**Kick-off: hand-launched twin-motor observation aircraft**

A rental firm hires out aerial cameras to farms, search teams and pipeline inspectors. It wants a small battery-electric fixed-wing aircraft that one person can carry to a field, throw and bring back with pictures. Its customers are briefed for an hour, not trained. Units come back muddy and go out again the next morning, so damaged sections must be replaceable at the hire counter.

We plan 1,500 a year. The build cost should stay under €1,600 with battery and camera.

What it must do:

- Fly for 45 minutes in cruise on one charge.
- Weigh no more than 4.5 kg ready to fly, with a minimum flying speed of 12 m/s or less, so that a throw is enough. There is no launcher and no runway.
- Travel in an ordinary estate car: no piece longer than 1.1 m once taken apart. Rigging takes one person ten minutes and at most one hand tool.
- Carry the firm's camera module: 60 g, 28 mm square, with four M2 holes 18 by 12 mm apart in its back. It must see from 15° above the horizon to straight down, and hold the picture level in banks of 30°.
- Stand a 4 g pull-up.
- Land on rough grass. Allow for a clumsy tail-first arrival on hard ground, taken as 130 N at the tail, and for a nose-first stop at 10 g, in which nothing heavy may reach the camera.
- Work from -10 to 40 °C, in light rain and dust.
- Keep the propellers from starting while someone handles the aircraft on the ground. The thrower's hand must stay clear of them during the throw.
- Be impossible to plug together wrongly in the field.

Materials, processes and suppliers are open.

# The design

**What a throw allows**

At 4.5 kg and 12 m/s, with a lift coefficient of 1.2, the wing needs 44 N / (0.5 × 1.225 × 144 × 1.2) = 0.42 m². I take 0.47 m²: 2,000 mm span, 250 mm root chord, tapering outboard. At the full 4.5 kg it then stalls at 11.3 m/s.

For cruise I assume 16 m/s, a glide ratio of 10 and half the electrical power reaching the air. That gives about 140 W at 4.5 kg, or 126 W at the 4.0 kg I expect, and I budget 150 W with electronics. Forty-five minutes takes 113 Wh. A four-cell 10 Ah pack holds 148 Wh and weighs 900 g, so about a quarter remains for launch, climb and reserve.

The car decides the joints. A one-piece wing is 2 m long, so it splits at the body. The whole body with its tail is 1,166 mm, also too long, so the tail comes off at a ring. These are also the sections that the hire counter swaps.

**Propellers, hand and ground**

Pushers behind the wing would keep the air ahead clean, but in the throw they sweep forward past the hand. I put both motors ahead of the wing, 242 mm either side of the centre. The discs lie well forward of the grip and move away from it.

Wheels would add weight and catch in rough grass, so it lands on a flat belly with a 1 mm polycarbonate skid. A 254 mm propeller then reaches 18 mm below that skid. Raising the motors would lift the thrust line, so I fold the blades instead. Each turns back 65° on a pin 19 mm from the shaft, which brings its tip nearly 98 mm aft. A propeller adapter 32 mm long leaves the folded tips 4.5 mm ahead of the leading edge. Without it they would hit the wing.

A 10 × 6 propeller at 10,000 rpm absorbs about 0.26 N·m (power coefficient 0.045). The direct-drive outrunner is rated at 0.3 N·m and peaks at 0.4. At 850 rpm/V and 14.8 V it would idle at 12,600 rpm, so 10,000 under load is reasonable, and no gearbox is needed.

**Shell and spars**

Laid-up glass fibre costs too many hours for the price. Injection-moulded skins of 1.5 mm weigh about 1.6 kg/m² and need very large tools. Bead foam needs steam tooling and fills 3 mm trailing edges badly. I choose rigid polyurethane foam of 150 kg/m³, cured in shut moulds. An 8 mm body wall weighs 1.2 kg/m². The wall thins to 6 mm toward the tail for balance, and the wing skin is 5 mm.

Foam alone cannot carry the wing. At 4.5 kg and 4 g each panel lifts about 81 N, centred 450 mm out. At the root joint that is 81 × 0.374 = 30 N·m. The main joiner, a 14 × 12 mm carbon tube with a section modulus of 124 mm³, sees 244 MPa. An 8 × 6 mm rear joiner holds the wing's angle.

The main joiner is straight and ends at 400 mm, so the wing stays flat to 420 mm and rises from there. An 8 × 6 mm spar continues outward. It takes about 45 N at 250 mm, or 11 N·m, which is 330 MPa if the skin does nothing. Two plywood links 115 mm apart pass this to the joiner's sleeve.

Each wing is an upper shell with ribs and a glued lower cover, so spars and leads are laid in before it closes. The body is two halves that close over plywood bulkheads and trays. At this volume I laser-cut those from 3 mm birch ply, because moulded trays would need a tool each. Small repeated fittings are worth a mould: one hook and one catch serve all six latches on three hatches.

The battery bears on a full plywood bulkhead at its front and a 12 mm stop behind, with 0.5 mm of play. This fixes the balance point however carelessly the pack is loaded. In a 10 g stop the pack pushes with 88 N, and the bulkhead stands between it and the camera.

**Controls and camera**

An aileron is about 340 × 55 mm. At 25 m/s and full deflection I estimate 0.1 N·m about its hinge. A 22 g servo, sealed to IP67, gives 0.35 N·m at stall. Through a 13 mm arm and a 19 mm horn that becomes 0.5 N·m, with 0.2 N·m allowed continuously. Rudder and elevator need no more, so all four servos are the same. The horn eyes are reamed for a brass barrel with 0.04 mm of play.

The camera sits in the nose behind a clear polycarbonate dome, on four rubber bobbins. Two hollow-shaft gimbal motors turn a milled aluminium yoke and cradle. Some 0.14 kg moves in roll. If it is 1 mm out of balance at 4 g, it asks 0.0055 N·m of a motor rated at 0.015. Hard stops lie 5° beyond each working range, and the camera's leads run through the shafts.

**Wiring for strangers**

Wings and tail carry keyed blind-mate connectors that join as the parts slide home. They float 0.4 mm a side, more than the 0.2 mm play of the joiners, so the carbon takes the load. On the power board, the higher a header's voltage, the fewer its pins, so no lead fits a socket that would harm it. Motor power runs through XT60 plugs, and the battery through an XT90 right under the front hatch.

A push button in the right flank blocks both throttle outputs. Its cap lies 3 mm below the skin, so a flat palm does not press it.

The button cuts no power, and whoever joins or parts the XT90 has his hands between the two discs. So the battery's plus lead runs on through an arming plug in the left flank, under the wing and about 200 mm behind the discs. While this red link is out, both speed controllers and all else on the board are dead. It stands 14 mm out of the skin, 72 mm ahead of the button and so ahead of the throwing hand. Its round nose, 16 mm across, enters neither half of the XT90, where the link would short the battery. Plug, socket and longer leads add about 40 g.

**Building and servicing it**

Trays, nose frame, tail socket and catches go into the left half, then the right half closes over them, guided by flared slots and locating pegs. Sleeves and root ribs follow, and the electronics go in and out through the hatches. Only the power board is tied to the body, by the two red leads of the arming socket. Once the board is in, their ends are drawn out through the socket's hole, soldered on and pushed back with it. To change the board, the socket is cut out of its glue and the leads are unsoldered. The camera mount and dome close the nose. Wings and tail are built apart. In the field each wing slides over the joiners and takes one M5 thumb screw, turned under the centre hatch. The tail takes two M3 screws. The XT90 is joined with the arming plug out; the plug goes in last, from behind.

**Check against the brief**

- 45 minutes: to be tested. It needs 113 of 148 Wh if cruise takes 150 W. The test must include -10 °C, where a lithium pack gives less.
- 4.5 kg: not shown yet. The budget is 3.5 kg. My sum of the pieces comes nearer 4.0 kg; it must be listed in full, with leads and glue, and the aircraft is still to be weighed; rigid foam is the main cost.
- 12 m/s: to be tested. Calculated 10.7 m/s at 4.0 kg.
- 1.1 m: met. The longest piece is a wing, 930 mm over its plug.
- Ten minutes, one tool: one hex key is enough; the time is to be tested.
- Replaceable sections: met for wings, tail and hatches, which come off whole. The body is glued, so damage there means a new body. Spare bodies are supplied complete with electronics and camera, so that the counter can swap one whole; this ties up money in spares, which the firm has still to be asked about.
- Rough grass: to be tested.
- Camera module: met. The cradle has 32 mm between its arms for the 28 mm body, and four M2 holes 18 × 12 mm apart.
- Camera view: met for the line of sight with the body level, 20° up to 90° down and ±35° of roll. Whether the dome's rim clips the picture's edge when looking straight down is to be tested. Flying nose-up takes the same angle from the view straight down, so that angle must be worked out and the tilt range extended by it.
- 4 g: to be tested by proof load. The outer spar is the most stressed.
- Tail-first 130 N: to be tested. A nylon skid meets the ground before the elevator linkage, but the tail ring sees 130 × 0.232 = 30 N·m, and the body is weakest at the rear hatch opening despite glass-fibre rods beside it. That opening sees 57 N·m at its rear edge and 130 × 0.561 = 73 N·m at its front. Its stress must be worked out before the test, and the rods thickened or moved if it is too high.
- Nose-first 10 g: to be tested. The bulkhead sees about 21 MPa.
- Temperature, rain and dust: to be tested. The board is varnished once its leads are soldered, with the plug contacts masked; the hatch slots have coamings and the vents have filters. Air in the body hardly moves, so the video transmitter has its own fan. The servos are sealed, because one that fails wet can bring the aircraft down. The speed controllers lie in open cooling air, so sealing must be specified for them too. I order the servos by their 29 × 13 mm case and 0.35 N·m; a sample and the price are still to be checked.
- Propellers and hand: clear by layout, with the discs about 280 mm ahead of the button, where the hand grips. The motor block is to be tested. It cuts no power; the arming plug does, and is reached from behind the propellers. With the plug out, the blades are dead while hands are among them at the XT90. A label on the front hatch, not drawn in the model below, asks for this order, but nothing enforces it. This stays open: a hatch switch that blocks the throttle, or a lock between hatch and plug, must be added. The plug feeds the servos too, so one that works loose in flight brings the aircraft down; whether its contacts hold it through throw, flight and landing is to be tested. It also needs a lock, which isn't in the model yet.
- Wrong plugging: met at wings, tail and battery by keyed connectors, and at the arming plug by its round nose, which fits neither half of the XT90.
- €1,600 at 1,500 a year: not costed. Prices, mould times and assembly hours must be worked out before release. Foam moulding, untooled plywood, the shared latch and the single servo type serve it.

design.py (build123d, millimetres) builds the pieces and their assembly, and ends with product, the parts list, where each made piece names the folder of its shop programs. Its other words: bodies: what moves as one, the first standing still; joins: how the copies of a body hold; joints: a tree, each at 0 in the pose drawn; flexible: thin and springy; loops: pins that close a linkage; cables: drawn only; order: each copy with the way it comes from, and how far; show: about six seconds of the product at work; yearly: how many are made in a year; spec: the ratings, loads, sizes and flows of such a product; drives: what moves each axis; tools: tool points with their payload; balances: it walks, flies, swims or balances. Part 1 of 4:

FILE: design.py
"""Hand-launched twin-motor observation aircraft in moulded foam. x runs along the right wing, y forward, z up."""

import functools
import math

from build123d import *


ADD, CUT, KEEP = Mode.ADD, Mode.SUBTRACT, Mode.INTERSECT
HERE = Location()
FORWARD = Plane(origin=(0, 0, 0), x_dir=(-1, 0, 0), z_dir=(0, 1, 0))  # cross-sections: the sketch's y is up
SIDES = (1, -1)  # right, left
CORNERS = ((1, 1), (-1, 1), (-1, -1), (1, -1))
GLUE = 0.05  # bond line, a side
SEAM = 0.3  # gap round hatches and covers
PLY = 3

# Fuselage sections: y, half width, belly, back, fullness, height of the widest line
HULL = [
    (-850, 7, 59, 78, 2.3, 66),
    (-800, 14, 47, 86, 2.3, 60),
    (-720, 22, 40, 95, 2.4, 58),
    (-650, 28, 36, 103, 2.4, 63),
    (-585, 33, 33, 111, 2.5, 68),
    (-480, 44, 27, 124, 2.5, 74),
    (-400, 55, 23, 137, 2.6, 80),
    (-320, 65, 19, 155, 2.6, 87),
    (-240, 70, 17, 165, 2.6, 91),
    (-120, 72, 16, 168, 2.6, 92),
    (20, 71, 17, 166, 2.6, 92),
    (100, 67, 22, 159, 2.5, 91),
    (165, 59, 30, 149, 2.3, 90),
    (205, 52, 37, 140, 2.1, 89),
    (228, 46, 42, 134, 2, 88),
]
WALL, TAIL_WALL, TAIL_WALL_Y = 8, 6, -480  # thinner toward the tail, for the balance
NOSE_Y, NOSE_R, NOSE_Z = HULL[-1][0], HULL[-1][1], HULL[-1][5]
BELLY_Z, SKID_T = 19, 1  # flat under the belly
SKID_Y, SKID_W = (-250, 20), 36
# Hatches: rear and front corner of the sill (y, z), lean of the end faces, height of the rear and front latch over its corner
HATCHES = {
    "front": ((22, 134), (175, 120), 0, (22, 18)),
    "centre": ((-190, 146), (-8, 146), 0, (11, 11)),
    "rear": ((-380, 89), (-256, 102), 30, (57, 52)),
}
HATCH_R = 10
LUG_L, LUG_T, LUG_DROP, LUG_INSET = 14, 6, 5, 30  # locating lugs under a hatch
BRIDGES = (((175, 197), 117), ((-8, 22), 133), ((-222, -190), 134))  # solid foam between the hatches: y, underside
PEGS = ((188, 127), (7, 143), (-208, 145), (-366, 131), (60, 31), (-200, 28), (-460, 36))
TAIL_PEGS = ((-770, 78), (-822, 75))
PEG_D, PEG_TIP, PEG_H = 6, 3.5, 5
LEAD_IN, LEAD_IN_L = 1.5, 4  # flare at the mouth of each slot in the foam, a side
VENTS_Y, VENT_SIZE, FILTER_Z = (133, -415), (20, 30, 5), 28  # air inlet and outlet in the belly with their filters
STIFFENER_D = 3
STIFFENERS = {"front": ((47, 185, 76), (63, -50, 76)), "rear": ((64, -160, 66), (29, -545, 66))}
BUTTON_AT, BUTTON_D, BUTTON_WELL = (-172, 85), 12, (14, 6)  # its well, across and deep, keeps the cap 3 mm under the thrower's grip
ARMING_AT, ARMING_D, ARMING_FLANGE, ARMING_SINK = (-100, 86), 20, 26, 3  # in the left flank, behind the propellers and ahead of the thrower's grip
ARMING_PITCH, ARMING_LEAD = 8, (7, -15)  # where its leads leave forward: y and z in the socket's frame
ANTENNA_Y, ANTENNA_Z, ANTENNA_D, ANTENNA_H = -418, 131, 12, 37

# Latch, from the hatch's end face and the pad that carries the hook
LATCH_W, LATCH_T, LATCH_FOOT, LATCH_DEPTH, LATCH_ROOT = 12, 1.6, (9, 26), 28, 2.4
LATCH_DROP, LATCH_BARB, LATCH_PRELOAD, LATCH_PLAY, LATCH_STOP = 7, 1.3, 0.2, 0.6, 8
COAMING_H, CAP_W, CAP_Y, CAP_RISE, CAP_TRAVEL = 11, 18, (0.4, 12.5), 2, 7
GRIP_Y, GRIP_H, GRIP_LEAN = 6, 6, 30
CATCH_T, CATCH_TOP, CATCH_TONGUE, CATCH_TONGUE_Z, CATCH_BED = 2, 3, 8, -2, 22

# Wing, in its own frame: y = 0 on the root's leading edge, z = 0 on its chord
WING_AT = Location((0, 5, 121.5), (3, 0, 0))
STUB_X, RIB_T = 74, 2
JOINT_X = STUB_X + RIB_T
ROOT_X = JOINT_X + RIB_T
KINK_X, CAMBER = 420, 0.035
EDGE_T = 3  # trailing edges are blunt so that the foam fills them
# Stations: x, leading edge, chord, rise, thickness over chord
WING = [(ROOT_X, 0, 250, 0, 0.13), (KINK_X, 0, 250, 0, 0.13), (910, -42, 204, 29, 0.13)]
WING_TIP = [WING[-1], (945, -49, 198, 31, 0.12), (975, -62, 188, 33, 0.1), (992, -80, 173, 35, 0.07), (1000, -106, 149, 36, 0.035)]
SKIN = 5
BAY_X = (ROOT_X + 14, 890)
BAY = ((BAY_X[0], 0.70), (KINK_X, 0.70), (BAY_X[1], 0.60))  # x, rear wall over chord
BAY_FRONT, COVER_LAP = 0.06, 6
RIBS_X, FOAM_RIB = (150, 208, 276, 304, 402, 540, 790), 8
CHANNELS_Y, CHANNEL_W, CHANNEL_H = (-42, -108), 16, 9  # cable notches in the ribs
# Joiners: y, outside, bore, half length
JOINERS = {"main": (-72, 14, 12, 400), "rear": (-150, 8, 6, 300)}
SLEEVE_WALL, SLEEVE_PLAY, TUBE_CHAMFER = 0.9, 0.2, 0.5
JOINER_END_PLAY = 2  # at each end: the foam shrinks in the cold, the carbon doesn't
SPAR_D, SPAR_BORE, SPAR_ENDS = 8, 6, ((272, -90, 4.2), (880, -76, 31.5))
SPAR_LINKS_X, SPAR_LINK_RIM = {"inner": 281.5, "outer": 396.5}, 3.2
WING_PLUG_AT, WING_SCREW_AT = (-42, 6.5), (-112, 7)
BOSS_D, BOSS_H = 10.5, 10
PLUG_W, PLUG_H, PLUG_L, PLUG_NOSE, PLUG_FLANGE = 24, 9, 12, 6, 28
PLUG_FLOAT = 0.4  # a side: more than the play of joiners and tail coupling, so that these carry the load
PITOT_X, PITOT_Z, PITOT_D, PITOT_L, PITOT_OUT = -470, 4.5, 6, 80, 48
NIPPLE_D, NIPPLE_L, NIPPLE_PITCH = 2, 6, 3.4  # for hose 3 x 1.5
LID_AT, LID_SIZE, LID_R, LID_LAP = (-455, -52, -8.6), (64, 50, 1), 7, 4  # z from the chord
AIRSPEED_AT, AIRSPEED_SIZE = (13, -7), (22, 16, 9)  # on the lid

# Nacelle sections, in the wing's frame
NACELLE_X = 242
NACELLE = [(-165, 7, -2, 13, 2, 0), (-145, 14, -4, 21, 2.1, 0), (-115, 22, -12, 29, 2.3, 0), (-75, 27, -20, 34, 2.6, 0), (-35, 29, -26, 35, 2.9, 0), (0, 29, -28, 32, 3.2, 0), (22, 27, -27, 27, 3.5, 0)]
FIREWALL_Y, FIREWALL_W, FIREWALL_T, FIREWALL_R = NACELLE[-1][0], 2 * NACELLE[-1][1], 4, 16
NACELLE_ROOM_Y = -64
ESC_TRAY_W, ESC_TAB = 48, (17, 23)
ESC_SIZE, ESC_Y, CARRIER_SIZE = (25, 50, 11), -27, (29, 71, 1.5)
CARRIER_HOLES = ((0, 30.5), (0, -30.5))
ESC_PLUG_Y, ESC_PLUG_SIZE = -14, (12, 18, 8)  # from the middle of the controller
NUT_D, NUT_FLANGE = 4.2, (7, 0.8)  # knurled M3 press-in nut for plywood
CROSS_T, CROSS_PCD = 2, 42
MOTOR_HOLES = ((9.5, 0), (-9.5, 0), (0, 12.5), (0, -12.5))  # 35 mm outrunner: M3, pairs 19 and 25 apart
CROSS_HOLES = [(a * CROSS_PCD / 8**0.5, b * CROSS_PCD / 8**0.5) for a, b in CORNERS]
MOTOR_D, MOTOR_L, MOTOR_LEAD_R, MOTOR_LEAD_W = 35, 38, 19.5, 13
ADAPTER_L, ADAPTER_D = 32, 12  # sets the propeller so far ahead that its folded blades pass the leading edge
PROP_SEAT = MOTOR_L + ADAPTER_L
PROP_D, PROP_PITCH, PROP_HUB, PROP_HUB_W = 254, 152, 9, 14
BLADE_PIN_R, BLADE_PIN_D, BLADE_ROOT_W, BLADE_FOLD = 19, 3, 8, 65  # the blades fold back for the belly landing

# Tail
TAIL_Y, TAIL_Z = -585, 72
COUPLING_W, COUPLING_H, COUPLING_R, COUPLING_L, COUPLING_T, COUPLING_PLAY = 42, 52, 12, 24, 2, 0.15
COLLAR_L, TAIL_SCREW_Y, TAIL_SCREW_Z = 12, -575, 68
TAILPLANE_Z = 56
TAILPLANE = [(0, -708, 160, TAILPLANE_Z, 0.075), (270, -732, 136, TAILPLANE_Z, 0.075)]
TAILPLANE_TIP = [TAILPLANE[-1], (295, -738, 130, TAILPLANE_Z, 0.068), (311, -748, 120, TAILPLANE_Z, 0.055), (317, -768, 100, TAILPLANE_Z, 0.03)]
SADDLE_Y, SADDLE_Z = -700, 66
SEAT_Y, SEAT_W = (-808, -710), (16, 28)
SEAT_SCREWS_Y, BUSH_D, BUSH_L, BUSH_FLANGE = (-725, -795), 7, 13, (13, 1.5)
TAIL_SKID_Y, TAIL_SKID_W, TAIL_SKID_T = (-826, -717), 14, 1.6
RUNNER_Z, RUNNER_L, RUNNER_T = 26, 18, (2, 1.4)  # its runners end beside the elevator's horn, 5 mm under it; root and edge
TAIL_ROD_D, TAILPLANE_ROD_Y, TAILPLANE_ROD_L = 4, -765, 540
ELEVATOR_Y, ELEVATOR_X = -825, (14, 264)
JOINER_X, JOINER_Y, JOINER_T = 60, (-4.5, -23), 1.5
FIN = [(78, -598, 214, 0, 0.075), (298, -664, 158, 0, 0.075)]  # x of these stations is the height
FIN_TIP = [FIN[-1], (312, -669, 153, 0, 0.068), (321, -679, 143, 0, 0.052), (325, -702, 117, 0, 0.028)]
FIN_AT = Location(Plane(origin=(0, 0, 0), x_dir=(0, 0, 1), z_dir=(-1, 0, 0)))
FIN_SEAT = ((-600, 107), (-820, 82))
FIN_TAB_Y, FIN_TAB_T, FIN_TAB_H = (-750, -628), 10, 13
FIN_ROD = ((0, -728, 82), (0, -748, 295))
FIN_LEAD_Y, FIN_PLUG_Z = -684, 130
RUDDER_HINGE = ((-769, 100), (-787, 288))

# Control linkage, in a hinge's frame: x along the hinge from the horn, y forward
AILERON_X, AILERON_HORN_X, AILERON_HINGE = (560, 900), 690, 0.75
ELEVATOR_HORN_X, RUDDER_HORN_Z = -16, 163
HINGE_GAP, HINGE_BEVEL, HINGE_D, HINGE_L, KNUCKLE_D, KNUCKLE_W = 0.5, 30, 2.5, 16, 4, 5
HINGES = {"aileron": (-105, 45, 185), "elevator": tuple(ELEVATOR_HORN_X + s * x for s in SIDES for x in (85, 235)), "rudder": (-40, 100)}
RUDDER_SPAN = (-70, 125)
HORN_SEAT, HORN_T, HORN_W, HORN_Y, HORN_EYE = 2, 1.6, 24, (-32, -5), (-10, 19)
HORN_PEGS, HORN_PEG_D, HORN_PEG_H = [(s * 8.5, y) for s in SIDES for y in (-10, -19)], 3, 3.5
EYE_D, BARREL_PLAY, BARREL_X = 6, 0.04, (-3.6, 5.4)  # the horn's eyes are reamed H7
BARREL_D = EYE_D - BARREL_PLAY
ROD_D, ROD_R, ROD_STEP, ROD_TAIL = 1.5, 2.25, 7, 7
ROD_CHAMFER, ROD_SLEEVE = 0.2, (3, 1.6, 150)
SERVO_REACH, SERVO_SINK, ELEVATOR_REACH, ELEVATOR_SINK, SERVO_ARM = 75, 4, 177, 7.5, 13
SERVO_X, SERVO_Y, SERVO_T = (-33.5, -7.5), (-7, 22), 13  # sealed 22 g servo, 29 x 13 x 30, from its arm
SERVO_LUG_X, SERVO_LUG = (-14.5, -12.5), 5.5
SERVO_PLUG, SERVO_PLUG_GAP, SERVO_LEAD_Y, PLUG_POCKET_W = (22, 9.5, 4), 3, 5, 12  # mated pair, three pins at 2.54
AILERON_POSE, ELEVATOR_POSE = -10, -6

# Plywood and electronics
TRAY_Z, TRAY_INSET = 56, 5
BULKHEADS_Y, BULKHEAD_TOP, BULKHEAD_INSET = (-59, -153.5), 141, 6
WINDOW_W, WINDOW_TOP = 92, 112
AVIONICS_TRAY_Y, AVIONICS_TRAY_W, AVIONICS_TAB = -250, 84, 30
BATTERY_SIZE, BATTERY_Y, BATTERY_PLAY = (66, 140, 44), 188, 0.5
STOP_W, STOP_H, STOP_Y = 56, 12, BATTERY_Y - BATTERY_SIZE[1] - BATTERY_PLAY
TAB_X, TAB_W, TAB_PLAY = 17, 14, 0.2  # tabs of the battery's stop and of its tray's front edge
NOSE_BULKHEAD_TOP, NOSE_LEADS_AT, NOSE_LEADS_D = BRIDGES[0][1] + 2, (-40, 86), 9
XT90_SIZE, XT90_PITCH, XT90_Y, PATCH_SIZE, OUTLET_Y = (21, 46, 10.2), 10.9, 110, (20, 20, 2), (156, 162)
CLIP_X, CLIPS_Y, CLIP_L = -43, (55, 110), 10
STRAPS_Y, STRAP_W, STRAP_T, STRAP_SLOT = (75, 145), 20, 1, 3
SHELF_Y, SHELF_Z, SHELF_L = -305, 82, 36
SATELLITE_PEGS, SATELLITE_PEG_D = ((19, 8), (-19, 8)), 4  # off its middle, so that the compass fits one way only
BOARD_SIZE, BOARD_Y, STANDOFF_H = (84, 58, 1.6), -23, 8
BOARD_HOLES = [(a * 22, -7 + b * 16.5) for a, b in CORNERS]  # M3
INLET, INLET_PITCH, INLET_HOLE = (0, 22, 0), 14, 4.4  # the battery lead is soldered in, plus on the left; x, y, angle
POWER_PLUGS = ((35, 16, 90), (-35, 16, 90))  # XT60: right wing, left wing; the chamfered end is minus
XT60_PITCH, XT60_HOLE, XT60_H = 7.2, 4.5, 24
XH_PINS = {"Autopilot": 6, "Rail": 4, "Video": 2}  # JST XH: the higher the voltage, the narrower the header, so that no lead fits one that would harm it
RAIL_PLUGS = [(x, -24.5, XH_PINS[kind]) for x, kind in ((-8.5, "Autopilot"), (11, "Rail"), (33, "Rail"), (-35.5, "Video"))]  # 5 V and sensing, 6 V wings, 6 V tail, 12 V
XH_PITCH, XH_HOLE, XH_H = 2.5, 0.95, 10
PAD_T, PAD_R, PAD_WINDOW = 4, 4, (19, 34)
# Units on the trays: x, y, size
AUTOPILOT = (0, -106, (39, 54, 16))
SOCKET_GRID, SOCKET_Y, SOCKET_DEPTH = (11, 13), 5, 3
RECEIVER = (-32, -108, (16, 30, 7))
RADIO = (26, -205, (28, 53, 11))
DIPOLE = (-26, -236, (12, 12, 6))
VIDEO = (19, 24, (30, 30, 13))
FAN_D, FAN_H, FAN_HUB = 20, 6, 8  # sunk in the video transmitter's heat sink
MOUNT_DRIVER = (-19, 24, (30, 30, 8))

# Camera mount, from the crossing of its axes
CAMERA_Y, CAMERA_W, CAMERA_BACK, LENS_D, LENS_L = 252, 28, -14, 22, 26
CAMERA_X = -4  # off the roll axis, to balance the tilt motor
CAMERA_HOLES = [(a * 9, b * 6) for a, b in CORNERS]
LINK_H = 20
GIMBAL_MOTOR_D, GIMBAL_MOTOR_L, STATOR_PCD, ROTOR_PCD, MOTOR_BORE = 26, 12, 16, 12, 5
CRADLE_X, CRADLE_ARMS, CRADLE_BACK = (-20.5, 19), (4.5, 3), 3  # outer faces; pivot arm, motor arm
YOKE_ARMS, YOKE_BACK, YOKE_Y = (5, 3), 3, -24
YOKE_X = (CRADLE_X[0] - 1 - YOKE_ARMS[0], CRADLE_X[1] + GIMBAL_MOTOR_L + YOKE_ARMS[1])
LINK_FILLET = 3.5
ROLL_RANGE, TILT_RANGE, OVERTRAVEL = (-35, 35), (-90, 20), 5  # the stops lie that far past each end
POST_D, STOP_PIN_D, STOP_PIN_L, STOP_PIN_R, STOP_PIN_HOLE, STOP_SLOT = 3, 2, 8, 7.3, 2.05, 2.5
BASE_T, BASE_LEAD_R, DAMPER_D, DAMPER_L, DAMPER_STUD, DAMPER_HOLE = 2.5, 9.5, 8, 8, 8, 4
DAMPERS = [(a * 19, b * 21) for a, b in CORNERS]
BASE_Y = CAMERA_Y + YOKE_Y - YOKE_BACK - GIMBAL_MOTOR_L - BASE_T
CUP_T, CUP_R = 2, 39.5
CUP_Y = BASE_Y - DAMPER_L - CUP_T
DOME_T, DOME_LAP, DOME_SCREWS = 1.5, 8, (90, 210, 330)


# Features. Each works on the part that is being built.


def pad(x, y, z, mode=ADD, at=HERE):
    """A block or pocket between three pairs of faces."""
    with Locations(at * Pos(sum(x) / 2, sum(y) / 2, sum(z) / 2)):
        Box(abs(x[1] - x[0]), abs(y[1] - y[0]), abs(z[1] - z[0]), mode=mode)


def prism(plane, corners, span, mode=ADD):
    """A polygon drawn on the plane and extruded between two offsets."""
    with BuildSketch(plane.offset(span[0])) as outline:
        Polygon(*corners, align=None)
    extrude(outline.sketch, span[1] - span[0], dir=plane.z_dir, mode=mode)


def along(a, b):
    """The frame at a whose z points to b."""
    return Location(Plane(origin=a, z_dir=Vector(b) - Vector(a)))


def pin(a, b, d, mode=ADD, at=HERE):
    """A boss or hole from a to b."""
    with Locations(at * along(a, b)):
        Cylinder(d / 2, math.dist(a, b), align=(Align.CENTER, Align.CENTER, Align.MIN), mode=mode)


def groove(a, b, d, toward, depth=20, mode=ADD):
    """The round-bottomed bed of a rod from a to b, open toward one side."""
    way = (Vector(b) - Vector(a)).normalized()
    with BuildSketch(Plane(origin=a, x_dir=Vector(toward) - way * way.dot(Vector(toward)), z_dir=way)) as bed:
        Circle(d / 2)
        Rectangle(depth, d, align=(Align.MIN, Align.CENTER))
    extrude(bed.sketch, math.dist(a, b), dir=way, mode=mode)


def turned(corners, mode=ADD):
    """A profile of (radius, z) revolved about z."""
    with BuildSketch(Plane.XZ) as profile:
        Polygon(*corners, align=None)
    revolve(profile.sketch, Axis.Z, mode=mode)


def both(size, middle=0):
    return (middle - size / 2, middle + size / 2)


def on_pcd(pcd):
    return [(a * pcd / 8**0.5, b * pcd / 8**0.5) for a, b in CORNERS]


def mirrored(shape, plane=Plane.YZ):
    with BuildPart() as other:
        add(shape)
        mirror(about=plane, mode=Mode.REPLACE)
    return other.part


# The skin


def row_at(rows, place):
    """A table's row between two of its rows."""
    a, b = next(((a, b) for a, b in zip(rows, rows[1:]) if place <= b[0]), rows[-2:])
    return tuple(u + (v - u) * (place - a[0]) / (b[0] - a[0]) for u, v in zip(a, b))


def oval(y, half, low, high, n, mid, inset=0):
    """A cross-section of fuselage or nacelle."""
    points = []
    for k in range(24):
        c, s = -math.cos(k * math.pi / 12), math.sin(k * math.pi / 12)
        r = (abs(c) ** n + abs(s) ** n) ** (-1 / n)
        points.append(Vector((half - inset) * r * c, y, mid + ((high - mid if s > 0 else mid - low) - inset) * r * s))
    return Wire([Edge.make_spline(points, periodic=True, parameters=list(range(25)))])


def half_width(y, z, inset=0):
    _, half, low, high, n, mid = row_at(HULL, y)
    return (half - inset) * (1 - (abs(z - mid) / ((high - mid if z > mid else mid - low) - inset)) ** n) ** (1 / n)


@functools.cache
def hull(inset=0, tail_inset=None):
    """The fuselage from nose to tail, or the room at that depth inside it."""
    return Solid.make_loft([oval(*row, tail_inset if tail_inset and row[0] <= TAIL_WALL_Y else inset) for row in HULL if row[1] > inset + 2])


@functools.cache
def nacelle(inset=0):
    return Solid.make_loft([oval(*row, inset) for row in NACELLE if not inset or row[2] < -2 * inset]).moved(Pos(NACELLE_X, 0, 0))


def foil_point(station, u, side, camber=0):
    """A point of a four-digit wing section at the share u of its chord: upper face (1), mean line (0) or lower face (-1)."""
    x, lead, chord, rise, thick = station
    half = 5 * thick * chord * (0.2969 * u**0.5 - 0.126 * u - 0.3516 * u**2 + 0.2843 * u**3 - 0.1036 * u**4) + EDGE_T / 2 * u
    mean = camber * chord * (u * (0.8 - u) / 0.16 if u < 0.4 else (0.2 + 0.8 * u - u * u) / 0.36)
    return Vector(x, lead - u * chord, rise + mean + side * half)


def foil(station, camber=0):
    points = [foil_point(station, 1 - math.cos(k * math.pi / 24), -1 if k > 0 else 1, camber) for k in range(-12, 13)]
    return Wire([Edge.make_spline(points, parameters=list(range(25))), Edge.make_line(points[-1], points[0])])


def panel(stations, tip, camber=0):
    """A straight-tapered flying surface with its raked tip."""
    with BuildPart() as surface:
        add(Solid.make_loft([foil(s, camber) for s in stations], ruled=True))
        add(Solid.make_loft([foil(s, camber) for s in tip]))
    return surface.part


@functools.cache
def wing_skin():
    return panel(WING, WING_TIP, CAMBER)


@functools.cache
def tailplane_skin():
    return panel(TAILPLANE, TAILPLANE_TIP)


@functools.cache
def fin_skin():
    return panel(FIN, FIN_TIP).moved(FIN_AT)


def root_section(x):
    return Face(foil((x, *WING[0][1:]), CAMBER))


def rise(x):
    return row_at(WING, abs(x))[3]


# Frames of hinges, hatches and camera mount


def hinge_frame(a, b, origin):
    """x from a to b, y forward."""
    way = (Vector(b) - Vector(a)).normalized()
    return Location(Plane(origin=origin, x_dir=way, z_dir=way.cross(Vector(0, 1, 0))))


def aileron_frame(side):
    a, b = (foil_point(row_at(WING, x), AILERON_HINGE, 0, CAMBER) for x in AILERON_X)
    a, b = (Vector(side * p.X, p.Y, p.Z) for p in (a, b))
    return hinge_frame(a, b, a + (b - a) * ((AILERON_HORN_X - AILERON_X[0]) / (AILERON_X[1] - AILERON_X[0])))


AILERON_SPAN = tuple(x - AILERON_HORN_X for x in AILERON_X)
ELEVATOR_AT = hinge_frame((0, 0, 0), (-1, 0, 0), (ELEVATOR_HORN_X, ELEVATOR_Y, TAILPLANE_Z))
RUDDER_AT = hinge_frame(*((0, *p) for p in RUDDER_HINGE), (0, row_at([p[::-1] for p in RUDDER_HINGE], RUDDER_HORN_Z)[1], RUDDER_HORN_Z))
CAMERA_AT = Pos(CAMERA_X, CAMERA_Y, NOSE_Z)
BOARD_AT = Pos(0, BOARD_Y, TRAY_Z + STANDOFF_H)
DIHEDRAL = math.degrees(math.atan2(WING[2][3], WING[2][0] - KINK_X))
LID_FRAME = Pos(*LID_AT[:2], rise(LID_AT[0]) + LID_AT[2]) * Rot(0, DIHEDRAL, 0)  # in the wing's frame


def hatch_frame(name):
    """At the rear corner of the sill, z the way the hatch lifts."""
    rear, _, lean, _ = HATCHES[name]
    return Pos(0, *rear) * Rot(-lean, 0, 0)


def sill_end(name):
    end = (hatch_frame(name).inverse() * Pos(0, *HATCHES[name][1])).position
    return end.Y, end.Z


def latch_frames(name):
    """In the hatch's frame: on each end face, y into the hatch."""
    (y, z), (rear, front) = sill_end(name), HATCHES[name][3]
    return [Pos(0, 0, rear), Pos(0, y, z + front) * Rot(0, 0, 180)]


def hatch_outline(name, gap=0, lift=0, mode=ADD, at=HERE):
    """The side view of a hatch, right across the fuselage."""
    y, z = sill_end(name)
    with BuildSketch(Plane(at * Plane.YZ.location)) as outline:
        Polygon((gap, lift + gap * z / y), (y - gap, lift + z - gap * z / y), (y - gap, 150), (gap, 150), align=None)
        fillet(outline.vertices().sort_by(Axis.Y)[:2], HATCH_R if HATCHES[name][2] else HATCH_R / 2)
    extrude(outline.sketch, 120, both=True, mode=mode)


def sleeve_d(name):
    return JOINERS[name][1] + SLEEVE_PLAY + 2 * SLEEVE_WALL


def joiner_at(name, x=0):
    """A point of a joiner's axis in the wing's frame; the sleeves lie on the wing's cover."""
    return (x, JOINERS[name][0], sleeve_d(name) / 2 + GLUE)


def spar_at(x):
    return row_at(SPAR_ENDS, x)


def servo_pocket(at, side, reach=SERVO_REACH, sink=SERVO_SINK):
    """The bed of a servo that lies flat in a surface, open to the linkage's side, with a well for its arm."""
    at, z = at * Pos(-ROD_STEP / 2, reach, side * sink), (-side * SERVO_T / 2, side * 20)
    pad((SERVO_X[0] - GLUE, SERVO_X[1]), (SERVO_Y[0] - GLUE, SERVO_Y[1] + GLUE), z, at=at)
    pad((SERVO_LUG_X[0] - 0.5, SERVO_LUG_X[1] + 0.5), (SERVO_Y[0] - SERVO_LUG - 0.5, SERVO_Y[1] + SERVO_LUG + 0.5), z, at=at)
    pad((SERVO_X[1], 7), (-SERVO_ARM, SERVO_ARM + 3), z, at=at)


def wing_plug_pocket(at):
    """Inboard of the right aileron's servo and open below, for the plug that joins it to the wing's lead."""
    pad((SERVO_X[0] - SERVO_PLUG[0] - 2 * SERVO_PLUG_GAP, SERVO_X[0]), both(PLUG_POCKET_W, SERVO_LEAD_Y), (SERVO_T / 2, -20), at=at * Pos(-ROD_STEP / 2, SERVO_REACH, -SERVO_SINK))


def hinge_notches(places, at=HERE, mode=ADD):
    for x in places:
        pad(both(KNUCKLE_W + 1, x), both(KNUCKLE_D + 2), (-15, 15), mode, at)


def hinge_holes(places, way, at=HERE):
    """Holes for the hinge points as (mouth, bottom, diameter): forward (1) into the fixed surface, aft (-1) into the moving one."""
    return [(*(tuple((at * Pos(x, way * y, 0)).position) for y in (KNUCKLE_D / 2, HINGE_L + 1)), HINGE_D + 2 * GLUE) for x in places]


def drilled(blank, holes):
    with BuildPart() as piece:
        add(blank)
        for hole in holes:
            pin(*hole, CUT)
    return piece.part


# Fuselage


def coupling_cup(grow, y, mode=ADD, round_end=0):
    """The tapered cup of the tail coupling, grown from the socket's bore, forward from the tail's seam."""
    with BuildPart() as cup:
        with BuildSketch(FORWARD.offset(TAIL_Y)):
            with Locations((0, TAIL_Z)):
                RectangleRounded(COUPLING_W + 2 * grow, COUPLING_H + 2 * grow, COUPLING_R + grow)
        extrude(amount=y, taper=1)
        if round_end:
            fillet(cup.faces().sort_by(Axis.Y)[-1].edges(), round_end)
    add(cup.part, mode=mode)


def coupling_half_width(grow):
    """Half the cup's width at the tail screws."""
    return COUPLING_W / 2 + grow - (TAIL_SCREW_Y - TAIL_Y) * math.tan(math.radians(1))


def cup_radius(y):
    """The nose frame's cup narrows aft by 1 degree."""
    return CUP_R - (NOSE_Y - y) * math.tan(math.radians(1))


def bulkhead_outline(grow=0, y=sum(BULKHEADS_Y) / 2, top=BULKHEAD_TOP):
    with BuildSketch() as outline:
        add(FORWARD.to_local_coords(Face(oval(0, *row_at(HULL, y)[1:], BULKHEAD_INSET - grow))))
        Rectangle(200, top + grow, align=(Align.CENTER, Align.MIN), mode=KEEP)
    return outline.sketch


def nose_bulkhead_outline(grow=0):
    return bulkhead_outline(grow, BATTERY_Y + PLY / 2, NOSE_BULKHEAD_TOP)


def flare(slot):
    """Corners of the lead-in where a slot opens in the half's mating face."""
    low, high = slot
    return [(0, low - LEAD_IN), (LEAD_IN_L, low), (LEAD_IN_L, high), (0, high + LEAD_IN)]


def tray_seat(places, top):
    """The slot in both walls for a tray, flared at its mouth."""
    prism(Plane.XY, tray_outline(places, top - PLY, GLUE), (top - PLY, top + GLUE))
    levels = ((top - PLY - LEAD_IN, -LEAD_IN - LEAD_IN_L), (top - PLY, -LEAD_IN), (top + GLUE, -LEAD_IN), (top + LEAD_IN, -LEAD_IN - LEAD_IN_L))
    add(Solid.make_loft([Wire.make_polygon([(x, y, z) for x, y in tray_outline(places, top - PLY, grow)]) for z, grow in levels], ruled=True))


def tray_outline(places, z, grow=0):
    """Corners of a tray that is let into both walls."""
    right = [(round(half_width(y, z, TRAY_INSET)) + grow, y) for y in places]
    return right + [(-x, y) for x, y in right[::-1]]


BATTERY_TRAY_STATIONS = (BULKHEADS_Y[0] + PLY, 20, 100, 165, BATTERY_Y)


@functools.cache
def fuselage_room():
    """The hollow of the right half, less its bridges, ledges and pads."""
    with BuildPart() as room:
        add(hull(WALL, TAIL_WALL))
        pad((-5, 90), (TAIL_Y + COUPLING_L + COUPLING_T, CUP_Y + 5), (BELLY_Z + WALL, 200), KEEP)
        with BuildPart(mode=CUT):
            for y, z in BRIDGES:
                pad((-10, 90), y, (z, 200))
            rear, front = (hatch_frame("rear") * f for f in latch_frames("rear"))
            pad((-90, 90), (-22, 0), (-CATCH_BED, 60), at=rear)
            pad((-90, 90), (-22, 0), (-CATCH_BED, 60), at=front)
            pad((-10, 12), both(26, ANTENNA_Y), (ANTENNA_Z - 14, 200))
            for y, z in PEGS[4:]:
                pad((-10, 10), both(18, y), (0, z + 8))
            for a, b in STIFFENERS.values():
                prism(Plane.XY, [(a[0] - 1.5, a[1]), (90, a[1]), (90, b[1]), (b[0] - 1.5, b[1])], both(10, a[2]))
    return room.part


@functools.cache
def fuselage_half():
    """The right half without what only one side has."""
    with BuildPart() as half:
        add(hull())
        extrude(root_section(STUB_X).moved(WING_AT), 30, dir=(-1, 0, 0))
        pad((0, 90), (TAIL_Y + COUPLING_T, NOSE_Y + 1), (BELLY_Z, 200), KEEP)
        add(fuselage_room(), mode=CUT)
        with BuildPart(mode=CUT):
            for name in HATCHES:
                hatch_outline(name, at=hatch_frame(name))
                for frame in latch_frames(name):
                    at, slot, depth = hatch_frame(name) * frame, both(CATCH_T + 2 * GLUE, CATCH_TONGUE_Z), CATCH_TONGUE + 0.5
                    pad(both(LATCH_W + 2), (-depth, 1), slot, at=at)
                    prism(Plane(at * Plane.XZ.location), flare(slot), (-1, depth))
                    prism(Plane(at * Plane.XZ.location), [(-x, z) for x, z in flare(slot)], (-1, depth))
        with BuildPart(mode=CUT):  # seats of the frames and trays
            for y, outline in (*((y, bulkhead_outline(GLUE)) for y in BULKHEADS_Y), (BATTERY_Y, nose_bulkhead_outline(GLUE))):
                extrude(FORWARD.offset(y - GLUE) * outline, PLY + 2 * GLUE, dir=(0, 1, 0))
                box = outline.bounding_box()
                prism(Plane.XY, flare((y - GLUE, y + PLY + GLUE)), (box.min.Y, box.max.Y))
            tray_seat(BATTERY_TRAY_STATIONS, TRAY_Z)
            tray_seat(both(SHELF_L + 0.2, SHELF_Y), SHELF_Z)
            coupling_cup(COUPLING_T + GLUE, COUPLING_L + COUPLING_T + 1)
            with Locations(FORWARD.offset(CUP_Y).location * Pos(0, NOSE_Z)):
                Cone(cup_radius(CUP_Y) + GLUE, cup_radius(NOSE_Y + 1) + GLUE, NOSE_Y + 1 - CUP_Y, align=(Align.CENTER, Align.CENTER, Align.MIN))
            pad(both(2.4), (NOSE_Y - 13, NOSE_Y + 1), (NOSE_Z - CUP_R - 2.2, NOSE_Z))
            for a, b in STIFFENERS.values():
                groove(a, b, STIFFENER_D + 2 * GLUE, (-1, 0, 0), 5)
        with BuildPart(mode=CUT):  # ways through the wall
            for name in JOINERS:
                pin(joiner_at(name, 30), joiner_at(name, 90), sleeve_d(name) + 2 * GLUE, at=WING_AT)
            pad((30, 90), both(PLUG_FLANGE + 1, WING_PLUG_AT[0]), both(PLUG_H + 1, WING_PLUG_AT[1]), at=WING_AT)
            pin((30, *WING_SCREW_AT), (90, *WING_SCREW_AT), BOSS_D + 0.4, at=WING_AT)
            pin((30, *WING_SCREW_AT), (STUB_X - BOSS_H, *WING_SCREW_AT), 20, at=WING_AT)
            pin((15, TAIL_SCREW_Y, TAIL_SCREW_Z), (50, TAIL_SCREW_Y, TAIL_SCREW_Z), 8)
            pin((0, ANTENNA_Y, 100), (0, ANTENNA_Y, 150), 6.35 + 2 * GLUE)
            pin((0, ANTENNA_Y, ANTENNA_Z), (0, ANTENNA_Y, 150), ANTENNA_D + 0.4)
            for y in VENTS_Y:
                pad(both(VENT_SIZE[0]), both(VENT_SIZE[1], y), (0, 46))
    return half.part


def pegs(places, mode):
    """Locating cones on a half's mating face, or their sockets."""
    grow = 0.1 * (mode == CUT)
    with Locations([Plane.YZ.location * Pos(y, z, 0) * Rot(180 * (mode == ADD), 0, 0) for y, z in places]):
        Cone(PEG_D / 2 + grow, PEG_TIP / 2 + grow, PEG_H + 3 * grow, align=(Align.CENTER, Align.CENTER, Align.MIN), mode=mode)


BUTTON_X = round(half_width(*BUTTON_AT)) - BUTTON_WELL[1]
ARMING_X = round(half_width(*ARMING_AT)) - ARMING_SINK


def make_fuselage_right():
    with BuildPart() as shell:
        add(fuselage_half())
        pegs(PEGS, CUT)
        pin((BUTTON_X - WALL, *BUTTON_AT), (BUTTON_X, *BUTTON_AT), BUTTON_WELL[0] + WALL)  # boss
        pin((50, *BUTTON_AT), (90, *BUTTON_AT), BUTTON_D - 2 + 2 * GLUE, CUT)
        pin((BUTTON_X, *BUTTON_AT), (90, *BUTTON_AT), BUTTON_WELL[0], CUT)
    return shell.part


def make_fuselage_left():
    with BuildPart() as shell:
        add(fuselage_half())
        pegs(PEGS, ADD)
        pin((50, *ARMING_AT), (90, *ARMING_AT), ARMING_D + 2 * GLUE, CUT)
        pin((ARMING_X, *ARMING_AT), (90, *ARMING_AT), ARMING_FLANGE + 0.4, CUT)
        mirror(about=Plane.YZ, mode=Mode.REPLACE)
    return shell.part


def hatch(name):
    """A hatch in its own frame, with a pad, a slot and a coaming against rain for each of its two latches, and four lugs that locate it in the opening."""
    back, (y, z) = hatch_frame(name).inverse(), sill_end(name)
    lugs = []
    for place in (LUG_INSET, y - LUG_INSET):
        ends = [(hatch_frame(name) * Pos(0, u, u * z / y - drop)).position for u in both(LUG_L, place) for drop in (0, LUG_DROP)]
        x = min(half_width(p.Y, p.Z, WALL) for p in ends) - SEAM
        lugs += [((s * (x - LUG_T), s * x), both(LUG_L, place), place * z / y) for s in SIDES]
    with BuildPart() as shell:
        add(hull().moved(back))
        hatch_outline(name, SEAM, mode=KEEP)
        with BuildPart(mode=CUT):
            add(hull(WALL).moved(back))
            hatch_outline(name, -2, -2, KEEP)
            with BuildPart(mode=CUT):
                for frame in latch_frames(name):
                    pad(both(2 * LATCH_W), (-5, LATCH_FOOT[1] + 4), (0, 60), at=frame)
                for (inner, outer), span, _ in lugs:
                    pad((inner, 2 * outer), span, (-30, 150))
        with BuildPart():
            for across, span, sill in lugs:
                pad(across, span, (sill - LUG_DROP, sill + 5))
        for frame in latch_frames(name):
            pad(both(CAP_W - 1), (SEAM, CAP_Y[1]), (0, COAMING_H), at=frame)
            pad(both(CAP_W + 2), (-1, CAP_Y[1] + CAP_TRAVEL), (COAMING_H, 60), CUT, frame)
            pad(both(LATCH_W + 0.6), (-1, LATCH_FOOT[0] + LATCH_T + GLUE), (-1, 60), CUT, frame)
            pad(both(LATCH_W + 4), (-1, LATCH_FOOT[1] + 0.5), (-LATCH_DEPTH, 0), CUT, frame)
    return shell.part


def make_front_hatch():
    return hatch("front")


def make_centre_hatch():
    return hatch("centre")


def make_rear_hatch():
    return hatch("rear")


# Tail


def fin_seat(y):
    return row_at(FIN_SEAT[::-1], y)[1]


def fin_tab(grow=0):
    (aft, fore), top = both(FIN_TAB_Y[1] - FIN_TAB_Y[0] + 2 * grow, sum(FIN_TAB_Y) / 2), 3
    prism(Plane.YZ, [(aft, fin_seat(aft) - FIN_TAB_H - grow), (fore, fin_seat(fore) - FIN_TAB_H - grow), (fore, fin_seat(fore) + top), (aft, fin_seat(aft) + top)], both(FIN_TAB_T + 2 * grow))


def seat_outline(grow=0):
    return [(s * (w / 2 + grow), y) for s, (w, y) in zip((1, 1, -1, -1), [*zip(SEAT_W, SEAT_Y), *zip(SEAT_W[::-1], SEAT_Y[::-1])])]


def collar(grow=0):
    """The collar that holds the tail spigot in the cone."""
    with BuildSketch(FORWARD.offset(TAIL_Y)) as root:
        with Locations((0, TAIL_Z)):
            RectangleRounded(COUPLING_W - 2 * COUPLING_PLAY + 2 * grow, COUPLING_H - 2 * COUPLING_PLAY + 2 * grow, COUPLING_R - COUPLING_PLAY + grow)
    extrude(root.sketch, -COLLAR_L - 4 * grow, taper=1)


ELEVATOR_SERVO_AT = ELEVATOR_AT * Pos(-ROD_STEP / 2, ELEVATOR_REACH, ELEVATOR_SINK)
ELEVATOR_PLUG_X = -21  # in its servo's frame
TAIL_SKID_Z = SADDLE_Z - BUSH_L - BUSH_FLANGE[1]


@functools.cache
def tail_cone_half():
    with BuildPart() as half:
        add(hull())
        prism(Plane.YZ, [(TAIL_Y - COUPLING_T, 0), (TAIL_Y - COUPLING_T, 130), (FIN_SEAT[0][0], 130), *FIN_SEAT, (-860, FIN_SEAT[1][1]), (-860, SADDLE_Z), (SADDLE_Y, SADDLE_Z), (SADDLE_Y, 0)], (0, 60), KEEP)
        with BuildPart(mode=CUT):
            add(hull(WALL, TAIL_WALL))
            pad((-5, 60), (SADDLE_Y + WALL, TAIL_Y - COLLAR_L), (0, fin_seat(SADDLE_Y) - FIN_TAB_H - 4), KEEP)
            pad(both(120), (SERVO_Y[0] - 11, SERVO_Y[1] + 30), (-SERVO_T / 2 - 4, 20), CUT, ELEVATOR_SERVO_AT)  # bed of the elevator servo
        with BuildPart(mode=CUT):
            collar(GLUE)
            fin_tab(GLUE)
            pad(both(6), both(8, FIN_LEAD_Y), (SADDLE_Z, fin_seat(FIN_LEAD_Y)))
            prism(Plane.XY, seat_outline(GLUE), (SADDLE_Z - 1, SADDLE_Z + PLY))
            for y in SEAT_SCREWS_Y:
                pin((0, y, SADDLE_Z), (0, y, SADDLE_Z + 6), NUT_FLANGE[0] + 1)
    return half.part


def elevator_servo_pocket():
    """Open to the belly across both halves, with a pocket for the servo's plug and a notch for its lead."""
    with BuildPart() as pocket:
        servo_pocket(ELEVATOR_AT, 1, ELEVATOR_REACH, ELEVATOR_SINK)
        across, end = (ELEVATOR_PLUG_X - PLUG_POCKET_W / 2, SERVO_LUG_X[1]), SERVO_Y[1] + SERVO_PLUG_GAP + SERVO_PLUG[0] + 0.5
        pad(across, (SERVO_Y[1], end), (-SERVO_T / 2, 20), at=ELEVATOR_SERVO_AT)
        pad(across, (end, end + 6), (-SERVO_T / 2 - 4, -1.5), at=ELEVATOR_SERVO_AT)
        pad((SERVO_X[0] - 10, SERVO_X[0]), (SERVO_Y[0] - GLUE, SERVO_Y[1] + GLUE), (0, 20), at=ELEVATOR_SERVO_AT)  # takes off a feather edge that would not fill
    add(pocket.part, mode=CUT)


def make_tail_cone_right():
    with BuildPart() as shell:
        add(tail_cone_half())
        pegs(TAIL_PEGS, CUT)
        elevator_servo_pocket()
    return shell.part


def make_tail_cone_left():
    with BuildPart() as shell:
        add(tail_cone_half())
        pegs(TAIL_PEGS, ADD)
        mirror(about=Plane.YZ, mode=Mode.REPLACE)
        elevator_servo_pocket()
    return shell.part


TAILPLANE_HOLES = hinge_holes(HINGES["elevator"], 1, ELEVATOR_AT)


@functools.cache
def tailplane_blank():
    """The tailplane carries the underside of the tail cone between its halves."""
    with BuildPart() as plane:
        add(tailplane_skin())
        mirror(about=Plane.YZ)
        with BuildPart():
            add(hull())
            pad((-40, 40), (ELEVATOR_Y - 3, SADDLE_Y - SEAM), (0, SADDLE_Z), KEEP)
        with BuildPart(mode=CUT):
            pad(both(2 * ELEVATOR_X[1] + 2), (-900, ELEVATOR_Y + HINGE_GAP), (0, 100))
            hinge_notches(HINGES["elevator"], ELEVATOR_AT)
            groove(*((x, TAILPLANE_ROD_Y, TAILPLANE_Z) for x in both(TAILPLANE_ROD_L + 1)), TAIL_ROD_D + 2 * GLUE, (0, 0, -1))
            for y in SEAT_SCREWS_Y:
                pin((0, y, 30), (0, y, 70), BUSH_D + 2 * GLUE)
                pin((0, y, 30), (0, y, SADDLE_Z - BUSH_L), BUSH_FLANGE[0] + 0.4)
            pad(both(TAIL_SKID_W + 0.4), (TAIL_SKID_Y[0] - 3, TAIL_SKID_Y[1] + 0.2), (30, TAIL_SKID_Z))
    return plane.part


def make_tailplane():
    return drilled(tailplane_blank(), TAILPLANE_HOLES)


FIN_HOLES = hinge_holes(HINGES["rudder"], 1, RUDDER_AT)


@functools.cache
def fin_blank():
    with BuildPart() as fin:
        add(fin_skin())
        prism(Plane.YZ, [*((y, fin_seat(y)) for y in (-580, -840)), (-840, 340), (-580, 340)], (-20, 20), KEEP)
        fin_tab()
        with BuildPart(mode=CUT):
            pad((-120, RUDDER_SPAN[1] + 1), (-100, HINGE_GAP), (-20, 20), at=RUDDER_AT)
            hinge_notches(HINGES["rudder"], RUDDER_AT)
            servo_pocket(RUDDER_AT, -1)
            groove(*FIN_ROD, TAIL_ROD_D + 2 * GLUE, (-1, 0, 0))
            pad((-20, SERVO_PLUG[2] / 2), both(5, FIN_LEAD_Y), (70, FIN_PLUG_Z))  # the servo's lead and its plug
            pad((-20, SERVO_PLUG[2] / 2), both(PLUG_POCKET_W, FIN_LEAD_Y), (FIN_PLUG_Z - SERVO_PLUG[0] - 2, FIN_PLUG_Z + 8))
    return fin.part


def make_fin():
    return drilled(fin_blank(), FIN_HOLES)


def control_surface(skin, span, hinges):
    """Cuts a control surface from a skin that lies in its hinge's frame, with a bevelled nose."""
    nose = [(-HINGE_GAP, 1), (-HINGE_GAP - 20 * math.tan(math.radians(HINGE_BEVEL)), 21), (-120, 21)]
    add(skin)
    prism(Plane.YZ, nose + [(y, -z) for y, z in nose[::-1]], span, KEEP)
    hinge_notches(hinges, mode=CUT)


def horn_seat(at=HERE):
    pad(both(HORN_W + 0.4), (HORN_Y[0] - 0.2, 0), (-HORN_SEAT, -15), CUT, at)
    for x, y in HORN_PEGS:
        pin((x, y, -HORN_SEAT), (x, y, HORN_PEG_H - HORN_SEAT + 0.1), HORN_PEG_D + 2 * GLUE, CUT, at)


@functools.cache
def rudder_blank():
    with BuildPart() as rudder:
        control_surface(fin_skin().moved(RUDDER_AT.inverse()), RUDDER_SPAN, HINGES["rudder"])
        low = RUDDER_SPAN[0]
        prism(Plane.XY, [(low - 1, -22), (low + 8, -34), (low + 42, -44), (low + 42, -60), (low - 1, -60)], (-10, 10), CUT)
        horn_seat()
    return rudder.part


def make_rudder():
    return drilled(rudder_blank(), hinge_holes(HINGES["rudder"], -1))


@functools.cache
def elevator_half():
    """The left half, in the elevator's frame."""
    with BuildPart() as elevator:
        control_surface(mirrored(tailplane_skin()).moved(ELEVATOR_AT.inverse()), [x + ELEVATOR_HORN_X for x in ELEVATOR_X], HINGES["elevator"][:2])
        pad(both(2 * JOINER_X + 0.4, ELEVATOR_HORN_X), (JOINER_Y[1] - 0.2, 0), (HORN_SEAT - JOINER_T, 15), CUT)
    return elevator.part


ELEVATOR_MIDDLE = Plane.YZ.offset(ELEVATOR_HORN_X)


def elevator_left_blank():
    with BuildPart() as elevator:
        add(elevator_half())
        horn_seat(Rot(0, 180, 0))
    return elevator.part


def elevator_right_blank():
    return mirrored(elevator_half(), ELEVATOR_MIDDLE)


def make_elevator_left():
    return drilled(elevator_left_blank(), hinge_holes(HINGES["elevator"][:2], -1))


def make_elevator_right():
    return drilled(elevator_right_blank(), hinge_holes(HINGES["elevator"][2:], -1))


# Wing


def below_chord(lift=0, mode=ADD):
    """All that lies under the right wing's chords."""
    line = [(0, 0), *((s[0], s[3]) for s in WING[1:] + WING_TIP[1:]), (1100, WING_TIP[-1][3])]
    prism(Plane.XZ, [(x, z + lift) for x, z in line] + [(1100, -100), (0, -100)], (-100, 320), mode)


def cover_outline(gap, mode):
    """The plan of the lower cover, with the tongue that is the nacelle's underside."""
    edge = lambda x, u, lap: (x, foil_point(row_at(WING, x), u, 0).Y + lap)
    places = [(ROOT_X - 1, BAY[0][1]), BAY[1], (BAY_X[1] + COVER_LAP - gap, BAY[2][1])]
    front = [edge(x, BAY_FRONT, COVER_LAP - gap) for x, _ in places]
    left, right = both(2 * (NACELLE[-2][1] + 3 - gap), NACELLE_X)
    tongue = [(left, front[0][1]), (left, FIREWALL_Y + 1), (right, FIREWALL_Y + 1), (right, front[0][1])]
    prism(Plane.XY, [front[0], *tongue, *front[1:], *(edge(x, u, gap - COVER_LAP) for x, u in places[::-1])], (-60, 60), mode)


def bay_section(x, rear):
    station = row_at(WING, x)
    roof = [foil_point(station, BAY_FRONT + (rear - BAY_FRONT) * (k / 8) ** 1.5, 1, CAMBER) - Vector(0, 0, SKIN + 0.5 * (k < 2)) for k in range(9)]
    floor = [Vector(x, p.Y, station[3] - 2) for p in (roof[-1], roof[0])]
    return Wire([Edge.make_spline(roof, parameters=list(range(9))), *(Edge.make_line(a, b) for a, b in zip([roof[-1], *floor], [*floor, roof[0]]))])


@functools.cache
def wing_outside():
    with BuildPart() as outside:
        add(wing_skin())
        add(nacelle())
    return outside.part


def nacelle_room(mode=CUT):
    with BuildPart() as room:
        add(nacelle(SKIN))
        pad(both(80, NACELLE_X), (NACELLE_ROOM_Y, FIREWALL_Y + 1), (-60, 60), KEEP)
    add(room.part, mode=mode)


WING_HOLES = hinge_holes(HINGES["aileron"], 1, aileron_frame(1))
PITOT_TIP = (PITOT_X, row_at(WING, -PITOT_X)[1] + PITOT_OUT, rise(PITOT_X) + PITOT_Z)
PITOT_HOLE = ((PITOT_X, 2, PITOT_TIP[2]), (PITOT_X, PITOT_TIP[1] - PITOT_L + 2, PITOT_TIP[2]), PITOT_D + 2 * GLUE)

@functools.cache
def wing_blank():
    """The right wing and the upper half of its nacelle: a ribbed shell, open underneath."""
    hinge = aileron_frame(1)
    with BuildPart() as wing:
        add(wing_outside())
        with BuildPart(mode=CUT):
            below_chord()
            cover_outline(0, KEEP)
        with BuildPart(mode=CUT):  # bays
            add(Solid.make_loft([bay_section(*place) for place in BAY], ruled=True))
            with BuildPart(mode=CUT):
                for x in RIBS_X:
                    pad(both(FOAM_RIB, x), (-200, 0), (-10, 60))
                pad(both(PITOT_D + 8, -PITOT_X), (PITOT_TIP[1] - PITOT_L + 4, 0), (-10, 60))
                pad((SERVO_X[0] - 12, 12), (SERVO_REACH - 20, SERVO_REACH + 34), (-20, 30), at=hinge)
                pad((SERVO_X[0] - SERVO_PLUG[0] - 14, 0), both(PLUG_POCKET_W + 8, SERVO_REACH + SERVO_LEAD_Y), (-20, 30), at=hinge)
        nacelle_room()
        with BuildPart(mode=CUT):  # beds and cable ways
            for name, (_, _, _, end) in JOINERS.items():
                groove(joiner_at(name, JOINT_X), joiner_at(name, end + JOINER_END_PLAY), sleeve_d(name) + 2 * GLUE, (0, 0, -1), 10)
            groove(*SPAR_ENDS, SPAR_D + 2 * GLUE, (0, 0, -1), 10)
            groove((JOINT_X, *WING_SCREW_AT), (BAY_X[0] + 1, *WING_SCREW_AT), BOSS_D + 0.4, (0, 0, -1), 9)
            pad((JOINT_X, BAY_X[0] + 1), both(PLUG_FLANGE + 1, WING_PLUG_AT[0]), (-1, WING_PLUG_AT[1] + PLUG_H / 2 + 0.5))
            pad(both(ESC_TRAY_W + 0.4, NACELLE_X), (NACELLE_ROOM_Y, FIREWALL_Y + 1), (-1, PLY))
            pad((BAY_X[0] + 2, KINK_X), both(CHANNEL_W, CHANNELS_Y[0]), (-1, CHANNEL_H + 3))
            pad(both(FOAM_RIB + 2, RIBS_X[5]), both(CHANNEL_W, CHANNELS_Y[1]), (0, rise(RIBS_X[5]) + CHANNEL_H))
            pad((SERVO_X[0] - SERVO_PLUG[0] - 16, SERVO_X[0] - SERVO_PLUG[0]), both(6, SERVO_REACH + SERVO_LEAD_Y), (-6, 2.5), at=hinge)
        with BuildPart(mode=CUT):
            pad((AILERON_SPAN[0] - 1, AILERON_SPAN[1] + 1), (-100, HINGE_GAP), (-30, 30), at=hinge)
            hinge_notches(HINGES["aileron"], hinge)
            servo_pocket(hinge, -1)
            wing_plug_pocket(hinge)
    return wing.part


@functools.cache
def make_wing_right():
    return drilled(wing_blank(), WING_HOLES)


def make_wing_left():
    return drilled(mirrored(make_wing_right()), [PITOT_HOLE])


@functools.cache
def make_wing_cover_right():
    """Closes the wing and the nacelle from below."""
    with BuildPart() as cover:
        add(wing_outside())
        with BuildPart(mode=KEEP):
            below_chord()
            cover_outline(SEAM, KEEP)
        nacelle_room()
        with BuildPart(mode=CUT):
            servo_pocket(aileron_frame(1), -1)
            wing_plug_pocket(aileron_frame(1))
            pad(both(CARRIER_SIZE[0] + 3, NACELLE_X), both(CARRIER_SIZE[1] + 3, ESC_Y), (-40, 1))  # the speed controller and its warm air come out here
            for x in SPAR_LINKS_X.values():
                pad(both(PLY + 1, x), (spar_at(x)[1] - 9, JOINERS["main"][0] + 10), (-SPAR_LINK_RIM - 0.4, 1))
    return cover.part


def make_wing_cover_left():
    """With a window under the pitot tube's nipples, through which hoses and sensor are fitted, and the seat of its lid."""
    with BuildPart() as cover:
        add(mirrored(make_wing_cover_right()))
        for grow, top in ((SEAM, LID_SIZE[2]), (-LID_LAP, 12)):
            with BuildSketch(Plane(LID_FRAME).offset(top)):
                RectangleRounded(LID_SIZE[0] + 2 * grow, LID_SIZE[1] + 2 * grow, LID_R + grow)
            extrude(amount=-20, mode=CUT)
    return cover.part


@functools.cache
def aileron_blank():
    with BuildPart() as aileron:
        control_surface(wing_skin().moved(aileron_frame(1).inverse()), AILERON_SPAN, HINGES["aileron"])
        horn_seat()
    return aileron.part


@functools.cache
def make_aileron_right():
    return drilled(aileron_blank(), hinge_holes(HINGES["aileron"], -1))


def make_aileron_left():
    return mirrored(make_aileron_right(), Plane.XY)


# Moulded fittings


RIB_HOLES = [((0, *WING_SCREW_AT), (RIB_T + BOSS_H + 1, *WING_SCREW_AT), 6)]  # M5 heat-set insert


@functools.cache
def root_rib_blank():
    """Its boss points to the right: the root of the right wing, and the left flank of the fuselage."""
    with BuildPart() as rib:
        extrude(root_section(0), RIB_T, dir=(1, 0, 0))
        with Locations(Plane.YZ.location * Pos(*WING_SCREW_AT, RIB_T + BOSS_H)):  # cored boss
            Cone(BOSS_D / 2, BOSS_D / 2 - 0.2, BOSS_H, align=(Align.CENTER, Align.CENTER, Align.MAX))
            Cone(2.6, 2.8, RIB_T + BOSS_H, align=(Align.CENTER, Align.CENTER, Align.MAX), mode=CUT)
        for name in JOINERS:
            pin(joiner_at(name, -1), joiner_at(name, RIB_T + 1), sleeve_d(name) + 2 * GLUE, CUT)
        pad((-1, RIB_T + 1), both(PLUG_W + 2 * GLUE, WING_PLUG_AT[0]), both(PLUG_H + 2 * GLUE, WING_PLUG_AT[1]), CUT)
    return rib.part


def make_root_rib_right():
    return drilled(root_rib_blank(), RIB_HOLES)


def make_root_rib_left():
    return mirrored(make_root_rib_right())


def tail_flange(y):
    extrude(Face(oval(y, *row_at(HULL, TAIL_Y)[1:])), COUPLING_T, dir=(0, 1, 0))


def plug_window():
    pad(both(PLUG_W + 2 * GLUE), (TAIL_Y, TAIL_Y + 2 * COUPLING_L), both(PLUG_H + 2 * GLUE, TAIL_Z), CUT)


def tail_screw_holes(inner, d):
    return [((s * (COUPLING_W / 2 + 3), TAIL_SCREW_Y, TAIL_SCREW_Z), (s * inner, TAIL_SCREW_Y, TAIL_SCREW_Z), d) for s in SIDES]


SOCKET_HOLES, SPIGOT_HOLES = tail_screw_holes(18, 3.4), tail_screw_holes(14, 4)
SPIGOT_L = COUPLING_L - SEAM


def tail_socket_blank():
    with BuildPart() as socket:
        tail_flange(TAIL_Y)
        coupling_cup(COUPLING_T, COUPLING_L + COUPLING_T, round_end=1 + COUPLING_T)
        coupling_cup(0, COUPLING_L, CUT, 1)
        plug_window()
    return socket.part


def make_tail_socket():
    return drilled(tail_socket_blank(), SOCKET_HOLES)


def tail_spigot_blank():
    with BuildPart() as spigot:
        tail_flange(TAIL_Y - COUPLING_T)
        coupling_cup(-COUPLING_PLAY, SPIGOT_L, round_end=2)  # its lead-in
        collar()
        with BuildPart(mode=CUT):
            with BuildSketch(FORWARD.offset(TAIL_Y - COLLAR_L)):
                with Locations((0, TAIL_Z)):
                    RectangleRounded(COUPLING_W - 2 * COUPLING_T, COUPLING_H - 2 * COUPLING_T, COUPLING_R - COUPLING_T)
            extrude(amount=COLLAR_L + SPIGOT_L - COUPLING_T, taper=0.75)
            for s in SIDES:  # pads for the M3 inserts
                x = coupling_half_width(-COUPLING_PLAY) - 4.2
                prism(Plane.XY, [(s * (x + 0.2), TAIL_SCREW_Y - 5), (s * 25, TAIL_SCREW_Y - 5), (s * 25, TAIL_Y + COUPLING_L), (s * (x - 0.2), TAIL_Y + COUPLING_L)], both(8, TAIL_SCREW_Z), CUT)
        plug_window()
    return spigot.part


def make_tail_spigot():
    return drilled(tail_spigot_blank(), SPIGOT_HOLES)


def drafted(corners, width, rounds=()):
    """A side view, drafted both ways from its middle. rounds: corner and radius."""
    with BuildPart() as piece:
        with BuildSketch(Plane.YZ) as side:
            Polygon(*corners, align=None)
            for corner, radius in rounds:
                fillet(side.vertices().sort_by_distance((*corner, 0))[0], radius)
        extrude(side.sketch, width / 2, dir=(1, 0, 0))
        draft(piece.faces() - piece.faces().filter_by(Plane.YZ), Plane.YZ, 1)
        mirror(about=Plane.YZ)
    return piece.part
